# Two-level rabbit hutch for the garden

**Who and why**
Families keep two small or medium rabbits (up to 2.5 kg each) or guinea pigs outdoors all year. They want a dry house upstairs and grass downstairs, in one product that looks like a small garden house with a pitched roof.

**Volume and cost**
- 5,000 a year
- Works cost at most €55, for a shop price near €150

**Size and delivery**
- Standing, doors shut: at most 1750 x 700 x 1250 mm
- At most 20 kg
- Flat-packed; no packed piece over 1200 x 750 mm, the carrier's limit
- One adult assembles it with a cross-head screwdriver, driving at most 40 screws

**For the animals**
- At least 0.6 m² of grass inside
- Way between the levels: at least 140 mm high, square to the path, and 160 mm wide
- Openings to the outside at most 15 mm
- They gnaw and lick what they reach; no screw points there

**For the keeper**
- Clear door openings: at least 250 x 250 mm to the house, 350 x 350 mm to the run
- Doors that one hand can fasten and that nudging cannot undo
- House floor comes out for scrubbing with the walls left standing

**Loads**
- House floor: 100 N anywhere
- Way up: 50 N
- A hand leaning on the roof or on the run's top frame: 100 N
- An animal pushing outward on a wall or door: 50 N

**Environment**
- Stands on uneven lawn in rain and sun
- Timber moisture moves between 11 and 20%; doors must not jam
- Roof throws rain at least 20 mm clear of the walls

**Our works**
We are a garden joinery with sawing, planing, moulding, routing, gluing, spraying and dipping. We buy from timber, board, roofing, wire, plastics and hardware suppliers, and subcontract metal pressing and plastic moulding.

The designer's answer:

**Grass, house and carton**

Two rabbits of 2.5 kg weigh about 49 N. Doubled for a hop, that is the 100 N on the floor; one rabbit gives the 50 N on the way up.

The grass decides the layout. I could put all of it under one long house. At the full 700 mm depth, less 20 mm of overhang front and rear, such a house must be about 1.0 m long to cover 0.6 m². Its front would be about 1.0 x 0.9 m, too wide for the carton, so it would have to be split. Its floor would also grow to 0.6 m², and floor, boarding and roof cost more than wire. I choose a short house, 660 mm long and 500 mm deep, on an open base, with a low wire run of 880 mm beside it. The wall between run and base is left out, so the grass is 1504 x 464 mm, or 0.70 m². The largest packed pieces are the two gable panels, 660 x 1068 mm.

The ridge runs from front to rear. Along the length it would drain onto the keeper at the doors. The price is that the left eave drips into the edge of the run.

**One section for the frames**

Spruce is cheap, light and easy to machine, and the cost aim rules out larch or cedar. Nearly every frame member is 30 x 18 mm. The longest free span is the run's rear top rail, 820 mm. A 100 N hand in its middle gives 100 x 820 / 4 = 20,500 N·mm over 18 x 30² / 6 = 2,700 mm³, or 7.6 MPa, which is low beside the 24 MPa of C24 spruce.

For the corners I compare screwed butt joints with stub tenons. The boards need an 8.2 mm groove anyway, so the same cutter makes the mortises, and an 8 mm tenon also stops a rail from twisting. Tenons are glued, and one 45 mm screw draws most joints tight. Where a mortise ends under a rail, a 5 mm edge shoulder hides its round end.

The wall boards are 8 mm thick at 70 mm pitch. From 11 to 20% moisture a board swells about 70 x 9 x 0.27% = 1.7 mm, so each has 2 mm of room. It gets glue only in the middle of each end. Fifteen full wall and door boards a hutch make 75,000 a year, which pays for a moulder set to one tongue-and-groove profile. The longest board spans 600 mm; a 50 N push gives 7,500 / 640 = 12 MPa over its 60 mm of solid width.

**Wire on the inside**

Half-inch welded mesh of 0.8 mm wire leaves 11.9 mm openings and comes by the roll. Stapled outside, it would leave the rails' inner edges open to gnawing, and an animal's push would pull on the staples. Inside, it shields those edges and is pushed against the wood. A push from outside then pulls on the staples, so I use 16 mm legs.

**Getting up and down**

The floor lies 512 mm above the ground. A 9 mm plywood ramp, 765 x 180 mm, rises along the rear wall at 41.5°. That is steep, but a flatter ramp loses headroom under the edge of the floor opening. At 35° the end of the rear floor bearer would be only 136 mm from the tread, under the 140 mm asked. At 41.5° it is 161 mm, and the floor's own edge 170 mm. A longer opening would help, but would take floor from the animals. Four cleats give grip, and two hinges under the head let the foot follow the lawn. In its middle 50 N gives 50 x 573 / 4 / 2,430 = 3 MPa.

The floor is cut from the same 9 mm plywood. A 100 mm strip along the opening, spanning 594 mm between the side bearers, sees 100 x 594 / 4 / 1,350 = 11 MPa with no help from the rest of the sheet. Exterior plywood takes that along its face grain but may not across it, so the drawing must set the grain along the span.

For cleaning I weigh a pull-out tray. It needs a moulded or folded part, runners and another opening, and the cost aim decides against it. The floor lies loose on its bearers instead.

**A roof that lifts off**

Two 12 mm plywood decks at 30° carry bitumen felt, wrapped round the eave and turned down behind the bargeboards. Across the 464 mm between rafters, a leaning hand puts 4.8 MPa in a 100 mm strip. The ridge cap's 25 mm screws pass 13 mm of cap and 2 mm of felt and enter the deck by 10 mm; a 9 mm deck would let them through. Under each deck a batten drops inside the side wall. Four screws through the battens, reached through the doors, hold the whole roof.

**Doors that swell**

The house has a wire door and a boarded door, each 279 x 312 mm; the run door is 389 x 427 mm. The gap is 3 mm all round. The hinges fix the gap on their side, so the free side takes all the swelling: about 1.5 mm from two 30 mm stiles and 0.4 mm from the upright beside them, against 3 mm. Butt hinges and barrel bolts are bought, since 5,000 hutches do not pay for our own press tools. A turn-button is cheaper, but a nudge can work it round. The bolt drops 15 mm, 11 mm of it in the keep, and its knob turns into a side notch at either end of the stroke.

**Making and assembly**

Frame stock is planed, crosscut, grooved, tenoned and drilled; plywood is sawn or routed; felt is cut on a steel-rule die. Panels are glued bare and dipped in water-based stain. We staple the mesh, hang the doors, hinge the ramp to its block and felt the roof halves.

The buyer joins the rear panel to both sides, screws in the ramp's block, adds the front and drops in the floor. Then come the run's rear, front, end and lid, the two roof halves and the cap. That is 32 screws.

**Check against the brief**

- Size: met, 1586 x 610 x 1099 mm with the doors shut.
- Mass: about 17.5 kg by estimate; to be weighed.
- Packed pieces: met, 660 x 1068 mm at most.
- Assembly: met, 32 screws, with the doors hung at our works. The model's order still hangs them last, which would add 12 and must be changed.
- Grass: met, 0.70 m².
- Way between levels: met, 161 mm high at the tightest point and 180 mm wide. It still suits only small and medium breeds. Guinea pigs may slip at 41.5°; that is to be tried, with closer cleats if they do.
- Openings: met in the hutch itself, 11.9 mm in the wire and 3 mm round the doors. On uneven lawn the keeper must fill any gap under the frames. That misses the 15 mm, so before release the frames need a skirt of the same mesh round their foot, pegged to the grass inside the size limit; how deep a hollow it closes is to be tried, and it adds mesh and pegs to the cost. The model still lacks this skirt.
- Screw points: met, but the cap's screws stop only 2 mm inside the deck. The rafters lie under them.
- Gnawing and licking: partly met. Mesh shields the inner edges of the run's rails, but the rest of their inner faces and the house's boards, floor and ramp stay exposed. The stain's safety is to be confirmed with its supplier before release. If he will not declare it harmless to animals that gnaw it, we must spray the outer faces only, and the bare inner faces will weather sooner. The plywood's glue needs the same answer.
- Door openings: met, 285 x 306 mm below the house door stop and 395 x 421 mm below the run's.
- Fastening: the notches lock the bolt; one-handed use is to be tested.
- Floor removal: met, with four screws out and the roof off. That is slower than a tray.
- Floor, ramp and leaning loads: low stresses by calculation; to be tested.
- Push on walls and doors: boards reach 12 of C24 spruce's 24 MPa by calculation. Doors are to be tested, because one bolt at the foot leaves the top corner to the frame's stiffness; if 50 N opens it past 15 mm, the door needs a second bolt. Staples hold less in weathered wood.
- Swelling: met by calculation.
- Rain: met, about 25 mm at the eave's drip line and 25 mm at the gables.
- Wet lawn: not shown. Spruce end grain stands on it under stain alone, so the frames need plastic runners, not yet in the model.
- Cost: not costed; materials and work must be priced against the €55 before release. Spruce in few sections, rolled mesh, bought fittings and the loose floor serve it.

The hutch has no bottom, so it does not stop a digging animal. That stays open: the client must say whether a mesh bottom, lying on the grass, is wanted.

design.py (build123d, millimetres) builds the pieces and their assembly, and ends with product, the parts list, where each made piece names the folder of its shop programs. Its other words: bodies: what moves as one, the first standing still; joins: how the copies of a body hold; joints: a tree, each at 0 in the pose drawn; stops: copies that meet at the end of a range; order: each copy with the way it comes from, and how far; show: about six seconds of the product at work; carries: the load of its use; yearly: how many are made in a year; spec: the ratings, loads, sizes and flows of such a product. Part 1 of 2:

FILE: design.py
"""Flat-pack rabbit hutch: a boarded house on a meshed base, with a ramp and a side run."""
from collections import defaultdict
from math import asin, atan, ceil, copysign, cos, degrees, hypot, radians, sin, tan

from build123d import *


BAR_W, BAR_T = 30, 18
TENON_T, FIT = 8, 0.2  # glued stub tenons, as thick as the boards
SLOT_W = TENON_T + FIT
SET_IN = 5  # edge shoulder of a tenon, which covers the mortise's round end
DEEP, SHALLOW = 10, 7  # depth of mortises and grooves; shallow ones clear the bolts' screws
RUN_L, RUN_H, DEPTH, HOUSE_W = 880, 493, 500, 660
SILL, LINTEL, SIDE_SILL, SIDE_H = 512, 860, 524, 876  # top edges over the ground
LEFT_SILL_W, RIGHT_SILL_W = 40, 50  # wide enough for the bearers
SIDE_W = DEPTH - 2 * BAR_T

# Tongued and grooved boards
BOARD_PITCH, CHANNEL = 70, 4  # the channel shows on the weather side
TONGUE_T, TONGUE_L = 2.6, 6
SWELL, END_PLAY = 2, 0.5  # room at each edge of a board, and at the ends of boards and tenons
WALL_BOARDS, DOOR_BOARDS = 4, 3  # full boards under the narrower top one

# Doors
GAP = 3
HOUSE_DOOR_W, HOUSE_DOOR_H = (HOUSE_W - 3 * BAR_W) / 2 - 2 * GAP, LINTEL - BAR_W - SILL - 2 * GAP
RUN_DOOR_W, RUN_DOOR_H = (RUN_L - 3 * BAR_W) / 2 - 2 * GAP, RUN_H - 2 * BAR_W - 2 * GAP
MESH_DOOR_OPEN, BOARD_DOOR_OPEN, RUN_DOOR_OPEN = 159, 118, 135
STOP_W, STOP_T, STOP_DROP, HOUSE_STOP_L, RUN_STOP_L, RUN_STOP_OUT = 35, 10, 12, 54, 38, 21

# Floor and ramp
PLY = 9
FLOOR_PLAY, NOTCH_X, NOTCH_R = 1.5, 5, 5  # the opening begins NOTCH_X past the floor's middle
FLOOR_TILT = 20  # tilted so, the floor lifts out past the door stop when the roof is off
BEARER_T, BEARER_IN, SHORT_L = 15, 6, 265  # a bearer lies under each edge of the floor
BEARERS = {"Left bearer": (SIDE_W - 2 * BEARER_IN, 15, 150),  # length, height and pitch of the screws
           "Short bearer": (SHORT_L, 12, 80)}
RAMP_W, RAMP_ANGLE, RAMP_Y = 180, 41.5, 385
RAMP_PLAY, RAMP_HINGES = 1, (-45, 45)  # two hinges under the ramp's head let its foot follow the ground
CLEAT_W, CLEAT_T, CLEAT_FROM, CLEAT_PITCH, CLEATS = 20, 6, 150, 160, 4

# Roof; lengths run down the slope from the rafters' apex
PITCH = 30
SIN, COS, TAN = sin(radians(PITCH)), cos(radians(PITCH)), tan(radians(PITCH))
HALF_SPAN = HOUSE_W / 2 - BAR_W
APEX = LINTEL + HALF_SPAN * TAN + BAR_W / COS
EAVE = APEX - HOUSE_W / 2 * TAN
FELT_T, FELT_UNDER, FELT_HOLE = 2, 18, 4.5  # the bitumen felt wraps under the eave and down both verges
ROOF_W = DEPTH + 50  # between the bargeboards
DECK_L, DECK_W, DECK_T, VERGE_R = 412, ROOF_W - 2 * FELT_T, 12, 2  # plywood
ROOF_PLAY, FINIAL_PLAY = 1.5, 1  # at the decks' upper edges and the battens' ends, and behind the finials
BATTEN_T, BATTEN_H = 20, 32  # under each deck, against the inside of the side wall
BARGE_FROM, BARGE_TO, BARGE_W, BARGE_T, BARGE_DROP = 34, 420, 28, 10, 4
CAP_L, CAP_W, CAP_T = 610, 70, 13
FINIAL_L, FINIAL_H = (CAP_L - ROOF_W) / 2 - FINIAL_PLAY, 48

# Countersunk wood screws: diameter and length
SCREWS = {"Frame screw": (3.5, 45), "Panel screw": (3.5, 35), "Long screw": (3.5, 50),
          "Roof screw": (3.5, 25), "Trim screw": (3, 30), "Hinge screw": (3, 16), "Bolt screw": (2.5, 12)}
CLEARANCE_DRILL, PILOT_DRILL = {3.5: 3.8, 3: 3.3}, {3.5: 2.5, 3: 2.1, 2.5: 1.8}
END_SCREWS, RUN_SCREWS = (80, RUN_H - 80), (60, RUN_H - 60)  # heights
LEFT_SCREWS, RIGHT_SCREWS = (560, 800), (80, 440, 800)
LID_SCREWS, BARGE_SCREWS, CAP_SCREW = (95, RUN_L - 95), (46, 213, 380), 14
DECK_SCREWS, DECK_SCREW_AT = (-180, 0, 180), 352  # deck to batten, under the felt
BATTEN_SCREWS, BATTEN_SCREW_DOWN = (-120, 120), 10  # batten to top rail, reached through the doors
BRADS = {"Brad": (1.4, 25), "Cleat brad": (1, 12)}
BRAD_IN, BRAD_PITCH = 14, 65
DOWEL_D, DOWEL_L, DOWEL_HOLE, DOWEL_DROP = 6, 25, 15, 16.5  # across the rafters' mitre

# Half-inch welded mesh, in squares, and its narrow-crown staples, type 90
MESH_PITCH, WIRE = 12.7, 0.8
MESHES = {"Front mesh": (33, 36), "End mesh": (34, 36), "Rear mesh": (66, 36), "Lid mesh": (36, 66),
          "Base mesh": (49, 38), "Side mesh": (34, 37), "House door mesh": (19, 22), "Run door mesh": (28, 31)}
STAPLE_CROWN, STAPLE_LEG, STAPLE_T, STAPLE_W, STAPLE_EVERY, STAPLE_IN = 5.7, 16, 1.05, 1.25, 4, 2
BASE_MESH_Z = 249  # its top edge lies just under the bearers

# Butt hinge 40 x 25
HINGE_L, HINGE_W, HINGE_T, KNUCKLE, HINGE_PIN, HINGE_SINK = 40, 25, 1, 4.2, 2.2, 5.3
HINGE_HOLE_X, HINGE_HOLE_Y = 7.5, 13
HINGE_IN, HINGE_OUT = 70, 1.5  # from the door's ends, and the pin before its face
RECESS, RECESS_L = KNUCKLE - GAP, HINGE_L + 1

# Barrel bolt, upright at the foot of each door
BOLT_L, BOLT_W, BOLT_T, BOLT_D, BOLT_PLAY, THROW = 55, 20, 1, 5, 0.1, 15
BOLT_RISE = BOLT_T + BOLT_PLAY + BOLT_D / 2
KNOB_AT, KNOB_D, STEM_D, STEM_L, REST = 34, 5, 3, 6, 60  # turned by REST, the knob lies in a notch, lifted or shot
BOLT_IN, BOLT_HOLES, BOLT_HOLE_Y, BOLT_SINK = 12.5, (8, 45), 6.5, 4.7
KEEP_L, KEEP_W, KEEP_HOLE_Y, KEEP_DOWN = 13, 25, 8.5, 7.5
KEEP_BORE, KEEP_RISE = 8, 3.2


# A bar lies along x, with its outer edge at y = 0, its inner edge at its width, and its faces at +z and -z.
# A spot is the mouth of a hole, with z pointing out of the wood.
CORNER = (Align.MIN, Align.MIN, Align.CENTER)
ON_BASE = (Align.CENTER, Align.CENTER, Align.MIN)


def on_face(face, points, thick=BAR_T):
    return [Pos(x, y, face * thick / 2) * Rot(0 if face > 0 else 180, 0, 0) for x, y in points]


def on_edge(y, places):
    return [Pos(x, y) * Rot(-90 if y else 90, 0, 0) for x in places]


def within(seats, spots):
    return [seat * spot for seat in seats for spot in spots]


def countersink(spots, screw, through=BAR_T):
    d = SCREWS[screw][0]
    with Locations(spots):
        CounterSinkHole(CLEARANCE_DRILL[d] / 2, d, through, counter_sink_angle=90)


def pilot(spots, screw, through=BAR_T):
    d, length = SCREWS[screw]
    with Locations(spots):
        Hole(PILOT_DRILL[d] / 2, length - through + END_PLAY)


def slots(y, spans, deep=DEEP):
    """Round-ended mortises or grooves in the edge at y."""
    for start, end in spans:
        with BuildSketch(Plane.XZ.offset(-y)) as slot:
            with Locations(((start + end) / 2, 0)):
                SlotCenterToCenter(end - start, SLOT_W)
        extrude(slot.sketch, amount=deep, both=True, mode=Mode.SUBTRACT)


def mortises(length, spans, deep=DEEP):
    """They end under the shoulders of the rails in these spans, and run out at the bar's ends."""
    short = SET_IN + END_PLAY
    slots(BAR_W, [(start + short if start else 0, end - short if end < length else end) for start, end in spans], deep)


def middles(spans):
    return [(start + end) / 2 for start, end in spans]


def end_rails(height):
    return [(0, BAR_W), (height - BAR_W, height)]


def middle_bar(length):
    return [((length - BAR_W) / 2, (length + BAR_W) / 2)]


def stile(length, rails, grooved=None, deep=DEEP):
    """A mortise and a screw hole for each rail; a groove for boards takes the place of the mortises along it."""
    Box(length, BAR_W, BAR_T, align=CORNER)
    mortises(length, grooved or rails, deep)
    countersink(on_edge(0, middles(rails)), "Frame screw", BAR_W)


def rail(frame_w, width=BAR_W, grooves=(), shoulders=(BAR_W,), deep=DEEP, screwed=True):
    """It spans between a frame's stiles, with a tenon at each end; grooves and shoulders name its edges by their y."""
    length, tenon = frame_w - 2 * BAR_W, deep - END_PLAY
    Box(length, width, BAR_T, align=CORNER)
    with Locations((-tenon, 0)):
        Box(length + 2 * tenon, width, TENON_T, align=CORNER)
    for y in shoulders:
        with Locations((-tenon / 2, y), (length + tenon / 2, y)):
            Box(tenon, 2 * SET_IN, BAR_T, mode=Mode.SUBTRACT)
    for y in grooves:
        slots(y, [(-deep, length + deep)])
    if screwed:
        ends = [Pos(-tenon, width / 2) * Rot(0, -90, 0), Pos(length + tenon, width / 2) * Rot(0, 90, 0)]
        pilot(ends, "Frame screw", BAR_W - tenon)


# Seats of the fittings
FIXED_HOLES = [Pos(-HINGE_HOLE_X, y) for y in (-HINGE_HOLE_Y, HINGE_HOLE_Y)]
MOVING_HOLES = [Pos(HINGE_HOLE_X, y) for y in (-HINGE_HOLE_Y, HINGE_HOLE_Y)]
PLATE_HOLES = [Pos(x, y) for x in BOLT_HOLES for y in (-BOLT_HOLE_Y, BOLT_HOLE_Y)]
KEEP_HOLES = [Pos(0, y) for y in (-KEEP_HOLE_Y, KEEP_HOLE_Y)]


def hinge_heights(foot, height):
    return foot + HINGE_IN, foot + height - HINGE_IN


def hinge_seats(face, heights, y):
    """Leaves on a stile's edge, with the knuckles before its outer face."""
    out = 1 if y else -1
    return [Plane((x, y, face * (BAR_T / 2 + HINGE_OUT)), (0, 0, face * out), (0, out, 0)).location for x in heights]


def hinge_recesses(face, heights):
    with Locations([(x, BAR_W) for x in heights]):
        Box(RECESS_L, 2 * RECESS, BAR_T, mode=Mode.SUBTRACT)
    pilot(within(hinge_seats(face, heights, BAR_W - RECESS), FIXED_HOLES), "Hinge screw", HINGE_T)


def keep_seats(frame_w, sides):
    """On the rail under the doors, to either side of the middle upright."""
    places = [frame_w / 2 - BAR_W + side * (BAR_W / 2 + GAP + BOLT_IN) for side in sides]
    return [Pos(x, BAR_W - KEEP_DOWN, BAR_T / 2) * Rot(0, 0, 90) for x in places]


# Run
RUN_RAILS, RUN_SPAN = end_rails(RUN_H), RUN_L - 2 * BAR_W
LID_RAILS = sorted(end_rails(RUN_L) + middle_bar(RUN_L))
END_SPOTS = on_face(1, [(x, BAR_T / 2) for x in END_SCREWS])
LID_SPOTS = on_face(1, [(x, BAR_T / 2) for x in LID_SCREWS])


def make_run_end_stile():
    with BuildPart() as bar:
        stile(RUN_H, RUN_RAILS)
        countersink(END_SPOTS, "Panel screw")
    return bar.part


def make_run_house_stile(hinged):
    with BuildPart() as bar:
        stile(RUN_H, RUN_RAILS)
        countersink(on_edge(BAR_W, RUN_SCREWS), "Long screw", BAR_W)
        if hinged:
            hinge_recesses(1, hinge_heights(BAR_W + GAP, RUN_DOOR_H))
    return bar.part


def make_run_rail(front, top):
    with BuildPart() as bar:
        rail(RUN_L)
        if front:
            mortises(RUN_SPAN, middle_bar(RUN_SPAN), SHALLOW)
        if top:
            pilot(on_edge(0, [x - BAR_W for x in LID_SCREWS]), "Panel screw")
        elif front:
            pilot(within(keep_seats(RUN_L, [1]), KEEP_HOLES), "Bolt screw", BOLT_T)
    return bar.part


def make_upright(height):
    with BuildPart() as bar:
        rail(height, shoulders=[0, BAR_W], deep=SHALLOW, screwed=False)
    return bar.part


def make_plain_rail(frame_w):
    with BuildPart() as bar:
        rail(frame_w)
    return bar.part


def make_lid_middle_bar():
    with BuildPart() as bar:
        rail(DEPTH, shoulders=[0, BAR_W])
    return bar.part


def make_end_stile():
    with BuildPart() as bar:
        stile(RUN_H, RUN_RAILS)
        pilot(on_edge(0, END_SCREWS), "Panel screw")
    return bar.part


def make_lid_rail():
    with BuildPart() as bar:
        stile(RUN_L, LID_RAILS)
        countersink(LID_SPOTS, "Panel screw")
    return bar.part


# Floor bearers: the piece on each panel of the house, and where its middle lies along the panel
BEARER_ON = {"Left": ("Left bearer", SIDE_W / 2), "Right": ("Short bearer", BEARER_IN + SHORT_L / 2),
             "Front": ("Short bearer", HOUSE_W / 2), "Rear": ("Short bearer", (HOUSE_W + SHORT_L) / 2 - NOTCH_X)}


def bearer_spots(piece):
    return on_face(1, [(k * BEARERS[piece][2], 0) for k in (-1, 0, 1)], BEARER_T)


def bearer_seat(side, foot):
    """On the inner face of a panel that begins at the height foot."""
    piece, middle = BEARER_ON[side]
    return Pos(middle, SILL - PLY - BEARERS[piece][1] / 2 - foot, -(BAR_T + BEARER_T) / 2) * Rot(180, 0, 0)


def bearer_pilots(side, foot):
    seat = Pos(-BAR_W, 0, BEARER_T) * bearer_seat(side, foot)
    pilot(within([seat], bearer_spots(BEARER_ON[side][0])), "Trim screw", BEARER_T)


def make_bearer(piece):
    length, height, _ = BEARERS[piece]
    with BuildPart() as bearer:
        Box(length, height, BEARER_T)
        countersink(bearer_spots(piece), "Trim screw", BEARER_T)
    return bearer.part


# Front and rear of the house
GABLE_RAILS = [(0, BAR_W), (SILL - BAR_W, SILL), (LINTEL - BAR_W, LINTEL)]
DOORWAY_H = LINTEL - SILL + BAR_W  # over sill and lintel


def post_spots(face, by_run):
    return on_face(face, [(x, BAR_T / 2) for x in (LEFT_SCREWS if by_run else RIGHT_SCREWS)])


def make_post(front, by_run):
    face = -1 if front == by_run else 1
    top = EAVE + BAR_W * TAN
    ground, sill, lintel = GABLE_RAILS
    with BuildPart() as post:
        stile(top, GABLE_RAILS, [ground, sill, (lintel[0], top)] if front else [ground, (sill[0], top)])
        split(bisect_by=Plane((EAVE, 0, 0), z_dir=(-COS, SIN, 0)))
        countersink(post_spots(face, by_run), "Panel screw")
        if by_run:
            pilot(on_edge(0, RUN_SCREWS), "Long screw", BAR_W)
        if front:
            hinge_recesses(face, hinge_heights(SILL + GAP, HOUSE_DOOR_H))
    return post.part


def make_sill(front):
    with BuildPart() as bar:
        rail(HOUSE_W, grooves=[] if front else [BAR_W], shoulders=[0, BAR_W] if front else [0])
        bearer_pilots("Front" if front else "Rear", SILL - BAR_W)
        if front:
            mortises(2 * HALF_SPAN, middle_bar(2 * HALF_SPAN), SHALLOW)
            pilot(within(keep_seats(HOUSE_W, [-1, 1]), KEEP_HOLES), "Bolt screw", BOLT_T)
    return bar.part


def make_lintel(front):
    with BuildPart() as bar:
        rail(HOUSE_W, grooves=[0] if front else [0, BAR_W], shoulders=[BAR_W] if front else [])
        if front:
            mortises(2 * HALF_SPAN, middle_bar(2 * HALF_SPAN), SHALLOW)
    return bar.part


RAFTER_L, RAFTER_TENON = HALF_SPAN / COS, (DEEP - END_PLAY) / COS
DOWEL_SPOT = Plane((DOWEL_DROP * SIN, DOWEL_DROP * COS, 0), z_dir=(-COS, SIN, 0)).location


def make_rafter():
    """Plumb at both ends; the apex is the origin."""
    with BuildPart() as rafter:
        for length, thick in (RAFTER_L, BAR_T), (RAFTER_L + RAFTER_TENON, TENON_T):
            with BuildSketch():
                Polygon((0, 0), (length, 0), (length + BAR_W * TAN, BAR_W), (BAR_W * TAN, BAR_W), align=None)
            extrude(amount=thick / 2, both=True)
        slots(BAR_W, [(0, RAFTER_L + BAR_W)])
        with Locations(DOWEL_SPOT):
            Hole(DOWEL_D / 2, DOWEL_HOLE)
    return rafter.part


# Sides of the house
LEFT_FOOT = SIDE_SILL - LEFT_SILL_W
LEFT_RAILS = [(0, LEFT_SILL_W), end_rails(SIDE_H - LEFT_FOOT)[1]]
RIGHT_RAILS = sorted(end_rails(SIDE_H) + [(SIDE_SILL - RIGHT_SILL_W, SIDE_SILL)])
BLOCK_SPOTS = on_face(1, [(RAMP_Y - BAR_T - BAR_W + x, SILL - BAR_T / 2 - RIGHT_RAILS[1][0]) for x in RAMP_HINGES])


def make_left_stile():
    with BuildPart() as bar:
        stile(SIDE_H - LEFT_FOOT, LEFT_RAILS, [(0, SIDE_H - LEFT_FOOT)])
        pilot(on_edge(0, [x - LEFT_FOOT for x in LEFT_SCREWS]), "Panel screw")
    return bar.part


def make_right_stile():
    with BuildPart() as bar:
        stile(SIDE_H, RIGHT_RAILS, [RIGHT_RAILS[0], (SIDE_SILL - RIGHT_SILL_W, SIDE_H)])
        pilot(on_edge(0, RIGHT_SCREWS), "Panel screw")
    return bar.part


def make_side_sill(right):
    width = RIGHT_SILL_W if right else LEFT_SILL_W
    with BuildPart() as bar:
        rail(SIDE_W, width, grooves=[width], shoulders=[0] if right else [])
        bearer_pilots("Right" if right else "Left", SIDE_SILL - width)
        if right:
            countersink(BLOCK_SPOTS, "Frame screw")
    return bar.part


def make_side_top_rail():
    with BuildPart() as bar:
        rail(SIDE_W, grooves=[BAR_W], shoulders=[])
        pilot(on_face(-1, [(SIDE_W / 2 - BAR_W + x, BATTEN_SCREW_DOWN) for x in BATTEN_SCREWS]), "Panel screw", BATTEN_T)
    return bar.part


# Boards: centred on x, grooved along y = 0, with the weather side at +z
def board(frame_w, deep=DEEP, width=None):
    """Without a width it is a full board, with a tongue."""
    length, align = frame_w - 2 * (BAR_W - deep + END_PLAY), (Align.CENTER, Align.MIN, Align.CENTER)
    Box(length, width or BOARD_PITCH - CHANNEL, TENON_T, align=align)
    if not width:
        Box(length, BOARD_PITCH + TONGUE_L - SWELL, TONGUE_T, align=align)
        Box(length, BOARD_PITCH - SWELL, TENON_T / 2, align=(Align.CENTER, Align.MIN, Align.MAX))
    Box(length, TONGUE_L, TONGUE_T + FIT, align=align, mode=Mode.SUBTRACT)


def make_board(frame_w, deep=DEEP):
    with BuildPart() as plank:
        board(frame_w, deep)
    return plank.part


def make_top_board(frame_w, opening, count=WALL_BOARDS, deep=DEEP):
    with BuildPart() as plank:
        board(frame_w, deep, opening + 2 * (DEEP - SWELL) - count * BOARD_PITCH)
    return plank.part


def gable_peak(row):
    """Height of the boards' apex over the lower edge of a row."""
    return APEX - (BAR_W - DEEP + SWELL / 2) / COS - (LINTEL - DEEP + SWELL + row * BOARD_PITCH)


def make_gable_board(row):
    with BuildPart() as plank:
        board(HOUSE_W, width=int(gable_peak(row)) - 2 if row == 2 else None)
        for side in -1, 1:
            split(bisect_by=Plane((0, gable_peak(row), 0), z_dir=(side * SIN, -COS, 0)))
    return plank.part


# Doors
def make_door_stile(height, face, hinged, boarded=False):
    with BuildPart() as bar:
        stile(height, end_rails(height), [(0, height)] if boarded else None, SHALLOW)
        if hinged:
            pilot(within(hinge_seats(face, hinge_heights(0, height), 0), MOVING_HOLES), "Hinge screw", HINGE_T)
        else:
            pilot(within(on_face(face, [(0, BOLT_IN)]), PLATE_HOLES), "Bolt screw", BOLT_T)
    return bar.part


def make_door_rail(door_w, boarded=False):
    with BuildPart() as bar:
        rail(door_w, grooves=[BAR_W] if boarded else [], shoulders=[] if boarded else [BAR_W], deep=SHALLOW)
    return bar.part


def make_block(length, width, thick):
    """Door stops and cleats."""
    with BuildPart() as block:
        Box(length, width, thick, align=ON_BASE)
    return block.part


# Floor and ramp
FLOOR_L, FLOOR_W = HOUSE_W - 2 * (BAR_T + FLOOR_PLAY), SIDE_W - 2 * FLOOR_PLAY
MIDDLE = RUN_L + HOUSE_W / 2
NOTCH_Y = RAMP_Y - RAMP_W / 2 - NOTCH_R - DEPTH / 2
RAMP_SIN, RAMP_COS, RAMP_TAN = sin(radians(RAMP_ANGLE)), cos(radians(RAMP_ANGLE)), tan(radians(RAMP_ANGLE))
PIN_X, PIN_Z = RUN_L + HOUSE_W - BAR_T - BAR_W - RAMP_PLAY, SILL - BAR_T - KNUCKLE / 2  # of the ramp's hinges
TREAD_UP = PLY + STOP_T + KNUCKLE / 2  # over their pins
RAMP_L = (PIN_Z + TREAD_UP * RAMP_COS) / RAMP_SIN - RAMP_PLAY

# The ramp's block and batten lie along x, with the hinged edge at y = 0 and the underside at z = 0
HINGED_EDGE = (Align.CENTER, Align.MIN, Align.MIN)
LEAF_SPOTS = on_face(-1, [(x + side * HINGE_HOLE_Y, HINGE_HOLE_X - RAMP_PLAY) for x in RAMP_HINGES for side in (-1, 1)], 0)
UNDER_HEAD = Pos(RAMP_L, 0, -PLY) * Rot(0, 0, 90)


def make_floor():
    with BuildPart() as floor:
        with BuildSketch():
            Rectangle(FLOOR_L, FLOOR_W)
            with Locations((NOTCH_X, NOTCH_Y)):
                RectangleRounded(FLOOR_L, FLOOR_W, NOTCH_R, align=(Align.MIN, Align.MIN), mode=Mode.SUBTRACT)
        extrude(amount=PLY)
    return floor.part


def make_ramp():
    """The tread lies at z = 0; the foot is cut level and the head square."""
    with BuildPart() as ramp:
        with BuildSketch(Plane.XZ):
            Polygon((0, 0), (PLY / RAMP_TAN, -PLY), (RAMP_L, -PLY), (RAMP_L, 0), align=None)
        extrude(amount=RAMP_W / 2, both=True)
        pilot(within([UNDER_HEAD], LEAF_SPOTS), "Hinge screw", HINGE_T + STOP_T)
    return ramp.part


def make_ramp_batten():
    """Of the door stops' strip; it thickens the ramp's head for the hinges' screws."""
    with BuildPart() as batten:
        Box(RAMP_W, STOP_W, STOP_T, align=HINGED_EDGE)
        pilot(LEAF_SPOTS, "Hinge screw", HINGE_T)
    return batten.part

def make_ramp_block():
    """The landing: it is screwed to the right sill, flush with the floor."""
    with BuildPart() as block:
        Box(RAMP_W, BAR_W, BAR_T, align=HINGED_EDGE)
        pilot(LEAF_SPOTS, "Hinge screw", HINGE_T)
        pilot(within([Pos(Z=BAR_T / 2)], on_edge(BAR_W, RAMP_HINGES)), "Frame screw")
    return block.part


# Roof: x runs down the slope, z stands on it
SLOPES = [Rot(0, 0, turn) * Rot(0, PITCH, 0) for turn in (180, 0)]

CAP_POINTS = [(CAP_SCREW, side * (DEPTH - BAR_T) / 2) for side in (-1, 1)]
CAP_SPOTS = [[slope * Pos(x, y, DECK_T + FELT_T + CAP_T) for x, y in CAP_POINTS] for slope in SLOPES]
DECK_SPOTS = [Pos(DECK_SCREW_AT, y, DECK_T) for y in DECK_SCREWS]
NOSE, WALL = DECK_L - DECK_T / 2, HOUSE_W / 2 - BAR_T  # the centre of the eave's round; a side wall's inner face
BATTEN_SEAT = Pos(WALL / COS, 0) * Rot(0, -PITCH, 0)
BATTEN_SECTION = [(0, 0), (-BATTEN_T, BATTEN_T * TAN), (-BATTEN_T, -BATTEN_H), (0, -BATTEN_H)]
BATTEN_SPOTS = [Pos(-BATTEN_T, y, SIDE_H - BATTEN_SCREW_DOWN - APEX + WALL * TAN) * Rot(0, -90, 0) for y in BATTEN_SCREWS]
RIDGE = (DECK_T + FELT_T) / COS
CAP_EDGE, CAP_RISE = RIDGE - CAP_W / 2 * TAN, CAP_T / COS
CAP_SECTION = [(0, RIDGE), (CAP_W / 2, CAP_EDGE), (CAP_W / 2, CAP_EDGE + CAP_RISE), (0, RIDGE + CAP_RISE),
               (-CAP_W / 2, CAP_EDGE + CAP_RISE), (-CAP_W / 2, CAP_EDGE)]
FINIAL_FOOT = CAP_W / 2 - (FINIAL_H - CAP_W / 2 * TAN) * TAN
FINIAL_SECTION = [(0, RIDGE), (-CAP_W / 2, CAP_EDGE), (-FINIAL_FOOT, RIDGE - FINIAL_H),
                  (FINIAL_FOOT, RIDGE - FINIAL_H), (CAP_W / 2, CAP_EDGE)]


def barge_spots(face):
    return on_face(face, [(x, DECK_T / 2) for x in BARGE_SCREWS], BARGE_T)


def verge_spots(width):
    return [Pos(x, side * width / 2, DECK_T / 2) * Rot(-90 * side, 0, 0) for x in BARGE_SCREWS for side in (-1, 1)]


def make_deck():
    with BuildPart() as deck:
        with BuildSketch(Plane.YZ.offset(ROOF_PLAY)) as section:
            Rectangle(DECK_W, DECK_T, align=(Align.CENTER, Align.MIN))
            fillet(section.vertices().group_by(Axis.Y)[-1], VERGE_R)
        extrude(amount=DECK_L - ROOF_PLAY)
        with BuildSketch(Plane.XZ):
            with Locations((0, DECK_T / 2)):
                SlotCenterToCenter(2 * NOSE, DECK_T)
        extrude(amount=DECK_W, both=True, mode=Mode.INTERSECT)
        pilot(verge_spots(DECK_W), "Trim screw", BARGE_T + FELT_T)
        pilot([Pos(x, y, DECK_T) for x, y in CAP_POINTS], "Roof screw", CAP_T + FELT_T)
        countersink(DECK_SPOTS, "Roof screw", DECK_T)
    return deck.part


def make_roof_batten():
    """It stands plumb, bevelled to the roof's pitch."""
    with BuildPart() as batten:
        with BuildSketch(Plane.XZ):
            Polygon(*BATTEN_SECTION, align=None)
        extrude(amount=SIDE_W / 2 - ROOF_PLAY, both=True)
        pilot(within([BATTEN_SEAT.inverse() * Pos(Z=-DECK_T)], DECK_SPOTS), "Roof screw", DECK_T)
        countersink(BATTEN_SPOTS, "Panel screw", BATTEN_T)
    return batten.part


def make_felt():
    """The bargeboards clamp its two skirts, which drip below the deck's edges."""
    with BuildPart() as felt:
        with BuildSketch(Plane.XZ):
            with Locations((0, DECK_T / 2)):
                SlotCenterToCenter(2 * NOSE, DECK_T + 2 * FELT_T)
                SlotCenterToCenter(2 * NOSE, DECK_T, mode=Mode.SUBTRACT)
                Rectangle(2 * (NOSE - FELT_UNDER), DECK_T, align=(Align.CENTER, Align.MAX), mode=Mode.SUBTRACT)
        extrude(amount=DECK_W / 2 - VERGE_R, both=True)
        with BuildSketch(Plane.YZ):
            with Locations((0, DECK_T + FELT_T)):
                RectangleRounded(ROOF_W, 3 * DECK_T, VERGE_R + FELT_T, align=(Align.CENTER, Align.MAX))
            with Locations((0, DECK_T)):
                RectangleRounded(DECK_W, 3 * DECK_T, VERGE_R, align=(Align.CENTER, Align.MAX), mode=Mode.SUBTRACT)
            split(bisect_by=Plane.ZX.offset(-FELT_T))
        extrude(amount=NOSE)
        split(bisect_by=Plane.YZ.offset(ROOF_PLAY))
        with Locations(*verge_spots(ROOF_W), *[Pos(x, y, DECK_T + FELT_T) for x, y in CAP_POINTS]):
            Hole(FELT_HOLE / 2, FELT_T)
    return felt.part


def make_bargeboard(face):
    with BuildPart() as barge:
        with Locations((BARGE_FROM, -BARGE_DROP)):
            Box(BARGE_TO - BARGE_FROM, BARGE_W, BARGE_T, align=CORNER)
        countersink(barge_spots(face), "Trim screw", BARGE_T)
    return barge.part


def make_ridge_cap():
    with BuildPart() as cap:
        with BuildSketch(Plane.XZ):
            Polygon(*CAP_SECTION, align=None)
        extrude(amount=CAP_L / 2, both=True)
        for spots in CAP_SPOTS:
            countersink(spots, "Roof screw", CAP_T)
    return cap.part


def make_finial():
    with BuildPart() as finial:
        with BuildSketch(Plane.XZ):
            Polygon(*FINIAL_SECTION, align=None)
        extrude(amount=FINIAL_L / 2, both=True)
    return finial.part


# Bought parts
def make_screw(d, length):
    with BuildPart() as screw:
        with BuildSketch(Plane.XZ):
            Polygon((0, 0), (0, -length), (0.04 * d, -length), (d / 2, 1.2 * d - length), (d / 2, -d / 2), (d, 0), align=None)
        revolve()
        with PolarLocations(0, 2, angular_range=180):  # cross recess
            Box(1.1 * d, 0.25 * d, 0.7 * d, mode=Mode.SUBTRACT)
    return screw.part


def make_brad(d, length):
    with BuildPart() as brad:
        with BuildSketch(Plane.XZ):
            Polygon((0, 0), (0, -length), (d / 2, 1.5 * d - length), (d / 2, -d), (0.75 * d, -d / 2), (0.75 * d, 0), align=None)
        revolve()
    return brad.part


def make_dowel():
    with BuildPart() as dowel:
        Cylinder(DOWEL_D / 2, DOWEL_L)  # its glue flutes are left out
        chamfer(dowel.edges().filter_by(GeomType.CIRCLE), 1)
    return dowel.part


def make_mesh(across, up):
    """Two layers of wire; the welds at their crossings are left out"""
    with BuildPart() as mesh:
        with Locations((0, 0, WIRE / 2)), GridLocations(0, MESH_PITCH, 1, up + 1):
            Cylinder(WIRE / 2, across * MESH_PITCH + WIRE, rotation=(0, 90, 0))
        with Locations((0, 0, 1.5 * WIRE)), GridLocations(MESH_PITCH, 0, across + 1, 1):
            Cylinder(WIRE / 2 - 0.01, up * MESH_PITCH + WIRE, rotation=(90, 0, 0))
    return mesh.part


def make_staple():
    with BuildPart() as staple:
        with BuildSketch(Plane.XZ):
            with Locations((0, STAPLE_T)):
                Rectangle(STAPLE_CROWN, STAPLE_LEG, align=(Align.CENTER, Align.MAX))
            Rectangle(STAPLE_CROWN - 2 * STAPLE_T, STAPLE_LEG, align=(Align.CENTER, Align.MAX), mode=Mode.SUBTRACT)
        extrude(amount=STAPLE_W / 2, both=True)
    return staple.part


def make_hinge_leaf(side):
    """The fixed leaf (-1) has two knuckles and the pin, the moving leaf (+1) the middle knuckle."""
    third, blade = HINGE_L / 3, (HINGE_W - KNUCKLE) / 2 - FIT
    with BuildPart() as leaf:
        with Locations((side * (HINGE_W - blade) / 2, 0)):
            Box(blade, HINGE_L, HINGE_T, align=ON_BASE)
        wide = third if side < 0 else third - FIT
        for y in (-third, third) if side < 0 else (0,):
            with Locations((side * HINGE_W / 8, y)):
                Box(HINGE_W / 4, wide, HINGE_T, align=ON_BASE)
            with Locations((0, y, KNUCKLE / 2)):
                Cylinder(KNUCKLE / 2, wide, rotation=(90, 0, 0))
        with Locations((0, 0, KNUCKLE / 2)):
            Cylinder(HINGE_PIN / 2 + (0.03 if side > 0 else 0), HINGE_L, rotation=(90, 0, 0),
                     mode=Mode.ADD if side < 0 else Mode.SUBTRACT)
        with Locations(within([Pos(Z=HINGE_T)], FIXED_HOLES if side < 0 else MOVING_HOLES)):
            CounterSinkHole(HINGE_SINK / 2 - HINGE_T, HINGE_SINK / 2, counter_sink_angle=90)
    return leaf.part


def bolt_holes(holes):
    with Locations(within([Pos(Z=BOLT_T)], holes)):
        CounterSinkHole(BOLT_SINK / 2 - BOLT_T, BOLT_SINK / 2, BOLT_T, counter_sink_angle=90)


def make_bolt_plate():
    gate = STEM_D + 2 * BOLT_PLAY
    with BuildPart() as plate:
        with Locations((BOLT_L / 2, 0)):
            Box(BOLT_L, BOLT_W, BOLT_T, align=ON_BASE)
            Box(BOLT_L, BOLT_D + 2 * BOLT_T, BOLT_RISE, align=ON_BASE)
        with Locations((BOLT_L / 2, 0, BOLT_RISE)):
            Cylinder(BOLT_D / 2 + BOLT_T, BOLT_L, rotation=(0, 90, 0))
            Cylinder(BOLT_D / 2 + BOLT_PLAY, BOLT_L, rotation=(0, 90, 0), mode=Mode.SUBTRACT)
        with Locations((KNOB_AT - THROW / 2, 0, BOLT_RISE)):
            Box(THROW + gate, gate, STEM_L, align=ON_BASE, mode=Mode.SUBTRACT)
        with Locations([Pos(x, 0, BOLT_RISE) * Rot(turn, 0, 0) for x in (KNOB_AT - THROW, KNOB_AT) for turn in (REST / 2, REST)]):
            Box(gate, gate, STEM_L, align=ON_BASE, mode=Mode.SUBTRACT)
        bolt_holes(PLATE_HOLES)
    return plate.part


def make_bolt():
    """As lifted, with its tip at the origin."""
    with BuildPart() as bolt:
        Cylinder(BOLT_D / 2, BOLT_L - 4, rotation=(0, 90, 0), align=ON_BASE)
        chamfer(bolt.edges().filter_by(GeomType.CIRCLE), 0.6)
        with Locations((KNOB_AT, 0)):
            Cylinder(STEM_D / 2, STEM_L, align=ON_BASE)
        with Locations((KNOB_AT, 0, STEM_L + 1)):
            Sphere(KNOB_D / 2)
    return bolt.part


def make_keep():
    """A saddle wider than the pin, so that a door that has swollen or shrunk still bolts."""
    with BuildPart() as keep:
        Box(KEEP_L, KEEP_W, BOLT_T, align=ON_BASE)
        for radius, mode in (KEEP_BORE / 2 + BOLT_T, Mode.ADD), (KEEP_BORE / 2, Mode.SUBTRACT):
            Box(KEEP_L, 2 * radius, KEEP_RISE, align=ON_BASE, mode=mode)
            with Locations((0, 0, KEEP_RISE)):
                Cylinder(radius, KEEP_L, rotation=(0, 90, 0), mode=mode)
        split(bisect_by=Plane.XY)
        bolt_holes(KEEP_HOLES)
    return keep.part


# Assembly. A panel is seen from outside: x to the right, y up, z toward the viewer.
places, joins, bodies, joints, stops = defaultdict(list), [], {"frame": []}, [], []
RIGHT, UP, OUT, IN = (1, 0, 0), (0, 1, 0), (0, 0, 1), (0, 0, -1)
FRONT, BACK, LEFT = (0, -1, 0), (0, 1, 0), (-1, 0, 0)
LEFT_STILE = Plane((0, 0, 0), UP, IN).location


def right_stile(width):
    return Pos(width, 0) * Rot(0, 0, 90)


def turned_stile(height):
    return Pos(0, height) * Rot(0, 0, -90)


def facing(out, x, y, z=0):
    return Plane((x, y, z), Vector(0, 0, 1).cross(Vector(out)), out).location


def direction(place, way):
    return [round(v, 4) for v in (place * Pos(way)).position - place.position]


class Unit:
    """Pieces that are put together aside; it records their places, glue joints and order."""

    def __init__(self, name, place=Location()):
        self.name, self.place, self.steps, self.copies = name, place, [], []

    def copy(self, piece, spot):
        places[piece].append(self.place * spot)
        self.copies.append(f"{piece}-{len(places[piece])}")
        return self.copies[-1]

    def step(self, copies, way, travel, spot=Location()):
        self.steps.append({"put": copies, "from": direction(self.place * spot, way), "travel": travel})

    def put(self, piece, spot, way=OUT, travel=60, glue=()):
        copy = self.copy(piece, spot)
        self.step([copy], way, travel)
        joins.extend([copy, other, "glue"] for other in glue)
        return copy

    def drive(self, piece, spots, on=Location()):
        """Screws, brads or staples that go in side by side."""
        self.step([self.copy(piece, on * spot) for spot in spots], OUT, 55, on * spots[0])

    def take(self, unit, way=None):
        """A finished unit goes on, from its own outside unless another way is given."""
        self.steps.append({"group": unit.name, "steps": unit.steps})
        self.step(["@" + unit.name], way or direction(unit.place, OUT), 100)

    def route(self, *path, **turn):
        """The last step takes these moves, counted from its place outward, in place of a straight one."""
        self.steps[-1] = {"put": self.steps[-1]["put"], "path": path, **turn}


class Frame(Unit):
    """The left stile, then rails and boards from the bottom up, then the right stile and the screws."""

    def __init__(self, name, place, width, stile, spot=LEFT_STILE):
        super().__init__(name, place)
        self.width, self.rails = width, {}
        self.stile = self.put(stile, spot)

    def rail(self, piece, span, top=False, glue=()):
        spot = Pos(self.width - BAR_W, span[1]) * Rot(0, 0, 180) if top else Pos(BAR_W, span[0])
        copy = self.put(piece, spot, UP if top else RIGHT, glue=[self.stile, *glue])
        self.rails[copy] = span
        return copy

    def upright(self, piece, rail):
        return self.put(piece, Pos((self.width + BAR_W) / 2, self.rails[rail][1]) * Rot(0, 0, 90), UP, glue=[rail])

    def boards(self, pieces, rail, glue=()):
        """A dab of glue in the middle of each end keeps a board spaced from the next, and free to swell."""
        foot = self.rails[rail][1] - DEEP + SWELL
        return [self.put(piece, Pos(self.width / 2, foot + row * BOARD_PITCH), UP, 400, glue) for row, piece in enumerate(pieces)]

    def close(self, stile, glue=()):
        self.last = self.put(stile, right_stile(self.width), RIGHT, glue=[*self.rails, *glue])
        for spot in LEFT_STILE, right_stile(self.width):
            self.drive("Frame screw", on_edge(0, middles(self.rails.values())), spot)

    def mesh(self, piece, y, x=None, barred=False):
        """Each staple straddles a wire just inside the border, and bears against it; a middle bar takes a row too."""
        seat = Pos(x or self.width / 2, y, -BAR_T / 2) * Rot(0, 180, 0)
        self.put(piece, seat, IN)
        across, up = MESHES[piece]
        spots = []
        for along, other, layer, turn in (across, up, 2, 0), (up, across, 1, 90):
            gaps = ceil((along - 6) / STAPLE_EVERY)
            for k in range(gaps + 1):
                wire = (3 + round(k * (along - 6) / gaps) - along / 2) * MESH_PITCH
                at = wire + copysign((STAPLE_CROWN - WIRE) / 2 - STAPLE_T, wire)
                edge = other * MESH_PITCH / 2 - STAPLE_IN
                rows = [-edge, edge, MESH_PITCH / 2] if barred and not turn else [-edge, edge]
                spots += [Rot(0, 0, turn) * Pos(at, row, layer * WIRE) for row in rows]
        self.drive("Staple", spots, seat)

    def bearer(self, side, sill, foot=0):
        piece, seat = BEARER_ON[side][0], bearer_seat(side, foot)
        self.put(piece, seat, IN, glue=[sill])
        self.drive("Trim screw", bearer_spots(piece), seat)

    def stop(self, piece, x, high, turn, rail, upright):
        """A block behind the top corner of a doorway."""
        low = self.rails[rail][0] - STOP_DROP
        seat = Pos(x, low + high / 2, -BAR_T / 2) * Rot(0, 180, 0)
        self.put(piece, seat * Rot(0, 0, turn), IN, glue=[rail, upright])
        self.drive("Brad", [Pos(side * STOP_W / 4, high / 2 - BRAD_IN, STOP_T) for side in (-1, 1)], seat)

    def keeps(self, rail, sides):
        for seat in within([Pos(BAR_W, self.rails[rail][0])], keep_seats(self.width, sides)):
            self.put("Keep", seat)
            self.drive("Bolt screw", KEEP_HOLES, seat * BOLT_SCREW_UP)


HINGE_SCREW_UP = Pos(Z=HINGE_T + SCREWS["Hinge screw"][0] - HINGE_SINK / 2)
BOLT_SCREW_UP = Pos(Z=BOLT_T + SCREWS["Bolt screw"][0] - BOLT_SINK / 2)


def wall_boards(kind, count=WALL_BOARDS):
    return [f"{kind} board"] * count + [f"{kind} top board"]


def gable_panel(side, place, left, right):
    panel = Frame(f"{side.lower()} panel", place, HOUSE_W, left)
    panel.rail("Ground rail", GABLE_RAILS[0])
    sill = panel.rail(f"{side} sill", GABLE_RAILS[1])
    mullion = [panel.upright("Mullion", sill)] if side == "Front" else []
    wall = panel.boards([] if mullion else wall_boards("Rear"), sill, [panel.stile])
    lintel = panel.rail(f"{side} lintel", GABLE_RAILS[2], True, mullion)
    gable = panel.boards(["Lower gable board", "Middle gable board", "Upper gable board"], lintel)
    apex = Pos(HOUSE_W / 2, APEX)
    first = panel.put("Rafter", apex * Rot(0, 0, 180 + PITCH), UP, glue=[panel.stile, *gable])
    dowel = panel.put("Dowel", apex * Rot(0, 0, 180 + PITCH) * DOWEL_SPOT, RIGHT, glue=[first])
    second = panel.put("Rafter", apex * Rot(0, 180, 0) * Rot(0, 0, 180 + PITCH), RIGHT, 100, [first, dowel, *gable])
    panel.close(right, [second, *wall])
    panel.bearer(side, sill)
    panel.mesh("Base mesh", BASE_MESH_Z)
    if mullion:
        panel.stop("House door stop", HOUSE_W / 2, STOP_W, 0, lintel, *mullion)
        panel.keeps(sill, [-1, 1])
    return panel


def side_panel(side, place, rails, foot):
    panel = Frame(f"{side.lower()} panel", place, SIDE_W, f"{side} stile")
    if side == "Right":
        panel.rail("Side rail", rails[0])
    sill = panel.rail(f"{side} sill", rails[-2])
    wall = panel.boards(wall_boards("Side"), sill, [panel.stile])
    panel.rail("Side top rail", rails[-1], True)
    panel.close(f"{side} stile", wall)
    if side == "Right":
        panel.mesh("Side mesh", (BAR_W + rails[1][0]) / 2)
    panel.bearer(side, sill, foot)
    return panel


def ramp_unit():
    """The ramp comes hinged to its block. Its foot rests on the ground, and it is raised to sweep under it or to move the hutch."""
    ramp, pin = Unit("ramp"), Pos(PIN_X, RAMP_Y, PIN_Z)
    tilted = pin * Rot(0, -RAMP_ANGLE, 0)
    slope = tilted * Pos(-RAMP_L - RAMP_PLAY, 0, TREAD_UP)
    tread = ramp.put("Ramp", slope)
    cleats = [CLEAT_FROM + k * CLEAT_PITCH for k in range(CLEATS)]
    for x in cleats:
        ramp.put("Cleat", slope * Pos(x, 0) * Rot(0, 0, 90), direction(slope, OUT), glue=[tread])
        ramp.drive("Cleat brad", GridLocations(0, BRAD_PITCH, 1, 3).locations, slope * Pos(x, 0, CLEAT_T))
    ramp.put("Ramp batten", slope * UNDER_HEAD * Pos(Z=-STOP_T), direction(slope, IN), glue=[tread])
    bodies["ramp"] = list(ramp.copies)

    leaves = [Pos(0, y, KNUCKLE / 2) * Rot(0, 180, 0) for y in RAMP_HINGES]
    for leaf in leaves:
        ramp.step([ramp.copy("Hinge fixed leaf", pin * leaf), ramp.copy("Hinge moving leaf", tilted * leaf)], OUT, 30, tilted * leaf)
        ramp.drive("Hinge screw", MOVING_HOLES, tilted * leaf * HINGE_SCREW_UP)
        bodies["ramp"] += ramp.copies[-3:]
    ramp.put("Ramp block", pin * Pos(RAMP_PLAY, 0, KNUCKLE / 2) * Rot(0, 0, -90), RIGHT)
    ramp.drive("Hinge screw", within(leaves, within([HINGE_SCREW_UP], FIXED_HOLES)), pin)

    # Raised, its third cleat meets the rear bearer
    along, up = RAMP_L + RAMP_PLAY - cleats[2] - CLEAT_W / 2, TREAD_UP + CLEAT_T
    bearer_z = SILL - PLY - BEARERS["Short bearer"][1]
    raised = RAMP_ANGLE - degrees(atan(up / along) + asin((PIN_Z - bearer_z) / hypot(along, up)))
    joints.append({"name": "ramp", "type": "hinge", "on": "frame", "moves": "ramp", "at": list(pin.position),
                   "axis": [0, 1, 0], "range": [0, raised], "holds_by": "hand"})
    stops.append({"joint": "ramp", "at": raised, "between": ["Cleat-3", "Short bearer-2"]})
    return ramp

def run_panels():
    front = Frame("run front", facing(FRONT, 0, BAR_T / 2), RUN_L, "Run end stile", turned_stile(RUN_H))
    bottom = front.rail("Run front bottom rail", RUN_RAILS[0])
    upright = front.upright("Run upright", bottom)
    top = front.rail("Run front top rail", RUN_RAILS[1], True, [upright])
    front.close("Run hinge stile")
    front.mesh("Front mesh", RUN_H / 2, BAR_T + 1 + MESHES["Front mesh"][0] * MESH_PITCH / 2)
    front.stop("Run door stop", (RUN_L + BAR_W - STOP_W) / 2 + RUN_STOP_OUT, RUN_STOP_L, 90, top, upright)
    front.keeps(bottom, [1])

    rear = Frame("run rear", facing(BACK, RUN_L, DEPTH - BAR_T / 2), RUN_L, "Run rear stile")
    rear.rail("Run rear bottom rail", RUN_RAILS[0])
    rear.rail("Run rear top rail", RUN_RAILS[1], True)
    rear.close("Run end stile")
    rear.mesh("Rear mesh", RUN_H / 2)

    end = Frame("run end", facing(LEFT, BAR_T / 2, DEPTH - BAR_T), SIDE_W, "End stile")
    end.rail("Side rail", RUN_RAILS[0])
    end.rail("Side rail", RUN_RAILS[1], True)
    end.close("End stile")
    end.mesh("End mesh", RUN_H / 2)

    lid = Frame("run lid", Pos(0, DEPTH, RUN_H + BAR_T / 2) * Rot(0, 0, -90), DEPTH, "Lid rail", turned_stile(RUN_L))
    lid.rail("Lid crossbar", LID_RAILS[0])
    lid.rail("Lid middle bar", LID_RAILS[1])
    lid.rail("Lid crossbar", LID_RAILS[2], True)
    lid.close("Lid rail")
    lid.mesh("Lid mesh", RUN_L / 2, barred=True)
    return front, rear, end, lid

def roof_half(name, place):
    """It comes felted and trimmed from the maker."""
    half = Unit(name, place)
    deck = half.put("Deck", Location())
    half.put("Roof batten", BATTEN_SEAT, IN, glue=[deck])
    half.drive("Roof screw", DECK_SPOTS)
    # The felt is bonded and also stapled under the eave; only the bond is listed
    half.put("Felt", Location(), RIGHT, DECK_L + 10, [deck])
    for face, piece in (1, "Right bargeboard"), (-1, "Left bargeboard"):
        seat = Pos(0, -face * (ROOF_W + BARGE_T) / 2) * Rot(90, 0, 0)
        half.put(piece, seat, (0, -face, 0))
        half.drive("Trim screw", barge_spots(face), seat)
    return half


def ridge_unit(place):
    ridge = Unit("ridge", place)
    cap = ridge.put("Ridge cap", Location())
    for y in (FINIAL_L - CAP_L) / 2, (CAP_L - FINIAL_L) / 2:
        ridge.put("Finial", Pos(0, y), IN, glue=[cap])
        for slope in SLOPES:
            ridge.drive("Brad", [Pos(CAP_SCREW, 0, DECK_T + FELT_T + CAP_T)], Pos(0, y) * slope)
    return ridge


def hang_door(hutch, kind, panel, hand, foot, width, height, opened, stop, lifted):
    """Builds a door and hangs it on the panel's left (hand -1) or right (+1) stile, standing open."""
    name, boarded = f"{kind.lower()} door", kind == "Board"
    post = panel.place * (right_stile(panel.width) if hand > 0 else LEFT_STILE)
    fixed = within([post], hinge_seats(hand, hinge_heights(foot, height), BAR_W - RECESS))
    pivot = Pos((fixed[0] * Pos(Z=KNUCKLE / 2)).position)
    shut = panel.place * Pos(panel.width - BAR_W - GAP - width if hand > 0 else BAR_W + GAP, foot)
    left, right = [f"{kind} door bolt stile", f"{kind} door hinge stile"][::hand]
    hinge_spot, bolt_spot = [right_stile(width), LEFT_STILE][::hand]

    door = Frame(name, pivot * Rot(0, 0, hand * opened) * pivot.inverse() * shut, width, left)
    bottom = door.rail(f"{kind} door rail", end_rails(height)[0])
    boards = door.boards(wall_boards("Door", DOOR_BOARDS) if boarded else [], bottom, [door.stile])
    door.rail(f"{kind} door rail", end_rails(height)[1], True)
    door.close(right, boards)
    if not boarded:
        door.mesh("Run door mesh" if kind == "Run" else "House door mesh", height / 2)
    bolt_stile, hinge_stile = [door.stile, door.last][::hand]

    seat = bolt_spot * on_face(-hand, [(0, BOLT_IN)])[0]
    pin = seat * Pos(0 if lifted else -THROW, 0, BOLT_RISE)
    plate, bolt = door.copy("Bolt plate", seat), door.copy("Bolt", pin * Rot(REST if lifted else 0, 0, 0))
    door.step([plate, bolt], OUT, 30)
    door.drive("Bolt screw", PLATE_HOLES, seat * BOLT_SCREW_UP)
    for leaf, moving in zip(fixed, within([hinge_spot], hinge_seats(hand, hinge_heights(0, height), 0))):
        door.step([hutch.copy("Hinge fixed leaf", leaf), door.copy("Hinge moving leaf", moving)], OUT, 30, moving)
        door.drive("Hinge screw", MOVING_HOLES, moving * HINGE_SCREW_UP)
    hutch.take(door, FRONT)
    hutch.drive("Hinge screw", within(fixed, within([HINGE_SCREW_UP], FIXED_HOLES)))

    latch = f"{kind.lower()} bolt"
    bodies.update({name: [copy for copy in door.copies if copy != bolt], latch: [bolt]})
    # Swung right back, a house door meets its post; the run door's knob reaches the mesh of the base
    wide = 181 if kind == "Run" else 180 + 2 * degrees(atan(HINGE_OUT / (BAR_W + KNUCKLE / 2 - RECESS)))
    joints.append({"name": name, "type": "hinge", "on": "frame", "moves": name, "at": list(pivot.position),
                   "axis": [0, 0, hand], "range": [-opened, wide - opened], "holds_by": "hand",
                   "after": {} if lifted else {f"{latch}.slide": THROW}})
    # The knob turns only at the two ends of its stroke, and slides only when it is out of the notches
    joints.append({"name": latch, "type": "turn-slide", "on": name, "moves": latch,
                   "at": list((door.place * pin).position), "axis": [0, 0, 1],
                   "range": {"slide": [-THROW, 0], "turn": [-REST, 0]} if lifted else {"slide": [0, THROW], "turn": [0, REST]},
                   "after": {f"{latch}.turn": -REST} if lifted else {f"{latch}.slide": THROW}})
    stops.append({"joint": name, "at": -opened, "between": [bolt_stile, stop]})
    if kind != "Run":
        stops.append({"joint": name, "at": wide - opened, "between": [hinge_stile, panel.last if hand > 0 else panel.stile]})


def build_hutch():
    """The house with its ramp and floor, then the run, the roof and the doors."""
    hutch = Unit("hutch")
    front = gable_panel("Front", facing(FRONT, RUN_L, BAR_T / 2), "Front left post", "Front right post")
    rear = gable_panel("Rear", facing(BACK, RUN_L + HOUSE_W, DEPTH - BAR_T / 2), "Rear right post", "Rear left post")
    left = side_panel("Left", facing(LEFT, RUN_L + BAR_T / 2, DEPTH - BAR_T, LEFT_FOOT), LEFT_RAILS, LEFT_FOOT)
    right = side_panel("Right", facing(RIGHT, RUN_L + HOUSE_W - BAR_T / 2, BAR_T), RIGHT_RAILS, 0)

    hutch.take(rear)
    hutch.take(right)
    hutch.drive("Panel screw", post_spots(-1, False), rear.place * LEFT_STILE)
    hutch.take(left)
    hutch.drive("Panel screw", post_spots(1, True), rear.place * right_stile(HOUSE_W))
    hutch.take(ramp_unit())
    hutch.route((-BAR_W, 0, 0), (0, -DEPTH, 0))
    hutch.drive("Frame screw", BLOCK_SPOTS, right.place * Pos(BAR_W, RIGHT_RAILS[1][0]))
    hutch.take(front)
    hutch.drive("Panel screw", post_spots(-1, True), front.place * LEFT_STILE)
    hutch.drive("Panel screw", post_spots(1, False), front.place * right_stile(HOUSE_W))

    # The floor lies loose: with the four screws in the roof's battens undone, the roof lifts off and the floor out
    floor = hutch.put("Floor", Pos(MIDDLE, DEPTH / 2, SILL - PLY))
    hutch.route((0, STOP_T + FLOOR_PLAY, PLY), (0, 0, APEX - SILL + PLY),
                turn={"at": [MIDDLE, BAR_T + FLOOR_PLAY, SILL], "axis": RIGHT, "angle": FLOOR_TILT})
    joins.extend([floor, f"{piece}-{k + 1}", "rests"] for piece in BEARERS for k in range(len(places[piece])))

    run_front, run_rear, end, lid = run_panels()
    for panel, spot in (run_rear, LEFT_STILE), (run_front, right_stile(RUN_L)):
        hutch.take(panel)
        hutch.drive("Long screw", on_edge(BAR_W, RUN_SCREWS), panel.place * spot)
    hutch.take(end)
    hutch.drive("Panel screw", END_SPOTS, run_front.place * turned_stile(RUN_H))
    hutch.drive("Panel screw", END_SPOTS, run_rear.place * right_stile(RUN_L))
    hutch.take(lid)
    hutch.drive("Panel screw", within([turned_stile(RUN_L), right_stile(DEPTH)], LID_SPOTS), lid.place)

    apex = Pos(MIDDLE, DEPTH / 2, APEX)
    for name, slope in zip(("left roof half", "right roof half"), SLOPES):
        hutch.take(roof_half(name, apex * slope), OUT)
    for inward, slope in zip((1, -1), SLOPES):
        hutch.drive("Panel screw", BATTEN_SPOTS, apex * slope * BATTEN_SEAT)
        hutch.route((inward * HOUSE_DOOR_W / 2, 0, 0), (0, 0, -HOUSE_DOOR_H / 2), (0, -DEPTH, 0))
    hutch.take(ridge_unit(apex))
    for spots in CAP_SPOTS:
        hutch.drive("Roof screw", spots, apex)

    house_door = SILL + GAP, HOUSE_DOOR_W, HOUSE_DOOR_H
    hang_door(hutch, "Mesh", front, -1, *house_door, MESH_DOOR_OPEN, "House door stop-1", True)
    hang_door(hutch, "Board", front, 1, *house_door, BOARD_DOOR_OPEN, "House door stop-1", True)
    hang_door(hutch, "Run", run_front, 1, BAR_W + GAP, RUN_DOOR_W, RUN_DOOR_H, RUN_DOOR_OPEN, "Run door stop-1", False)
    return hutch


hutch = build_hutch()


def copies(name, piece):
    return [place * piece for place in places[name]]


if __name__ == "__main__":
    assembly = Compound(children=[
        *copies("Run end stile", make_run_end_stile()),  # Run end stile
        *copies("Run rear stile", make_run_house_stile(False)),  # Run rear stile
        *copies("Run hinge stile", make_run_house_stile(True)),  # Run hinge stile
        *copies("Run front bottom rail", make_run_rail(True, False)),  # Run front bottom rail
        *copies("Run front top rail", make_run_rail(True, True)),  # Run front top rail
        *copies("Run rear bottom rail", make_run_rail(False, False)),  # Run rear bottom rail
        *copies("Run rear top rail", make_run_rail(False, True)),  # Run rear top rail
        *copies("Run upright", make_upright(RUN_H)),  # Run upright
        *copies("End stile", make_end_stile()),  # End stile
        *copies("Side rail", make_plain_rail(SIDE_W)),  # Side rail
        *copies("Lid rail", make_lid_rail()),  # Lid rail
        *copies("Lid crossbar", make_plain_rail(DEPTH)),  # Lid crossbar
        *copies("Lid middle bar", make_lid_middle_bar()),  # Lid middle bar
        *copies("Front left post", make_post(True, True)),  # Front left post
        *copies("Front right post", make_post(True, False)),  # Front right post
        *copies("Rear left post", make_post(False, True)),  # Rear left post
        *copies("Rear right post", make_post(False, False)),  # Rear right post
        *copies("Ground rail", make_plain_rail(HOUSE_W)),  # Ground rail
        *copies("Front sill", make_sill(True)),  # Front sill
        *copies("Rear sill", make_sill(False)),  # Rear sill
        *copies("Front lintel", make_lintel(True)),  # Front lintel
        *copies("Rear lintel", make_lintel(False)),  # Rear lintel
        *copies("Mullion", make_upright(DOORWAY_H)),  # Mullion
        *copies("Rafter", make_rafter()),  # Rafter
        *copies("Lower gable board", make_gable_board(0)),  # Lower gable board
        *copies("Middle gable board", make_gable_board(1)),  # Middle gable board
        *copies("Upper gable board", make_gable_board(2)),  # Upper gable board
        *copies("Rear board", make_board(HOUSE_W)),  # Rear board
        *copies("Rear top board", make_top_board(HOUSE_W, LINTEL - BAR_W - SILL)),  # Rear top board
        *copies("Left stile", make_left_stile()),  # Left stile
        *copies("Right stile", make_right_stile()),  # Right stile
        *copies("Left sill", make_side_sill(False)),  # Left sill
        *copies("Right sill", make_side_sill(True)),  # Right sill
        *copies("Side top rail", make_side_top_rail()),  # Side top rail
        *copies("Side board", make_board(SIDE_W)),  # Side board
        *copies("Side top board", make_top_board(SIDE_W, SIDE_H - BAR_W - SIDE_SILL)),  # Side top board
        *copies("Left bearer", make_bearer("Left bearer")),  # Left bearer
        *copies("Short bearer", make_bearer("Short bearer")),  # Short bearer
        *copies("Floor", make_floor()),  # Floor
        *copies("Ramp", make_ramp()),  # Ramp
        *copies("Ramp block", make_ramp_block()),  # Ramp block
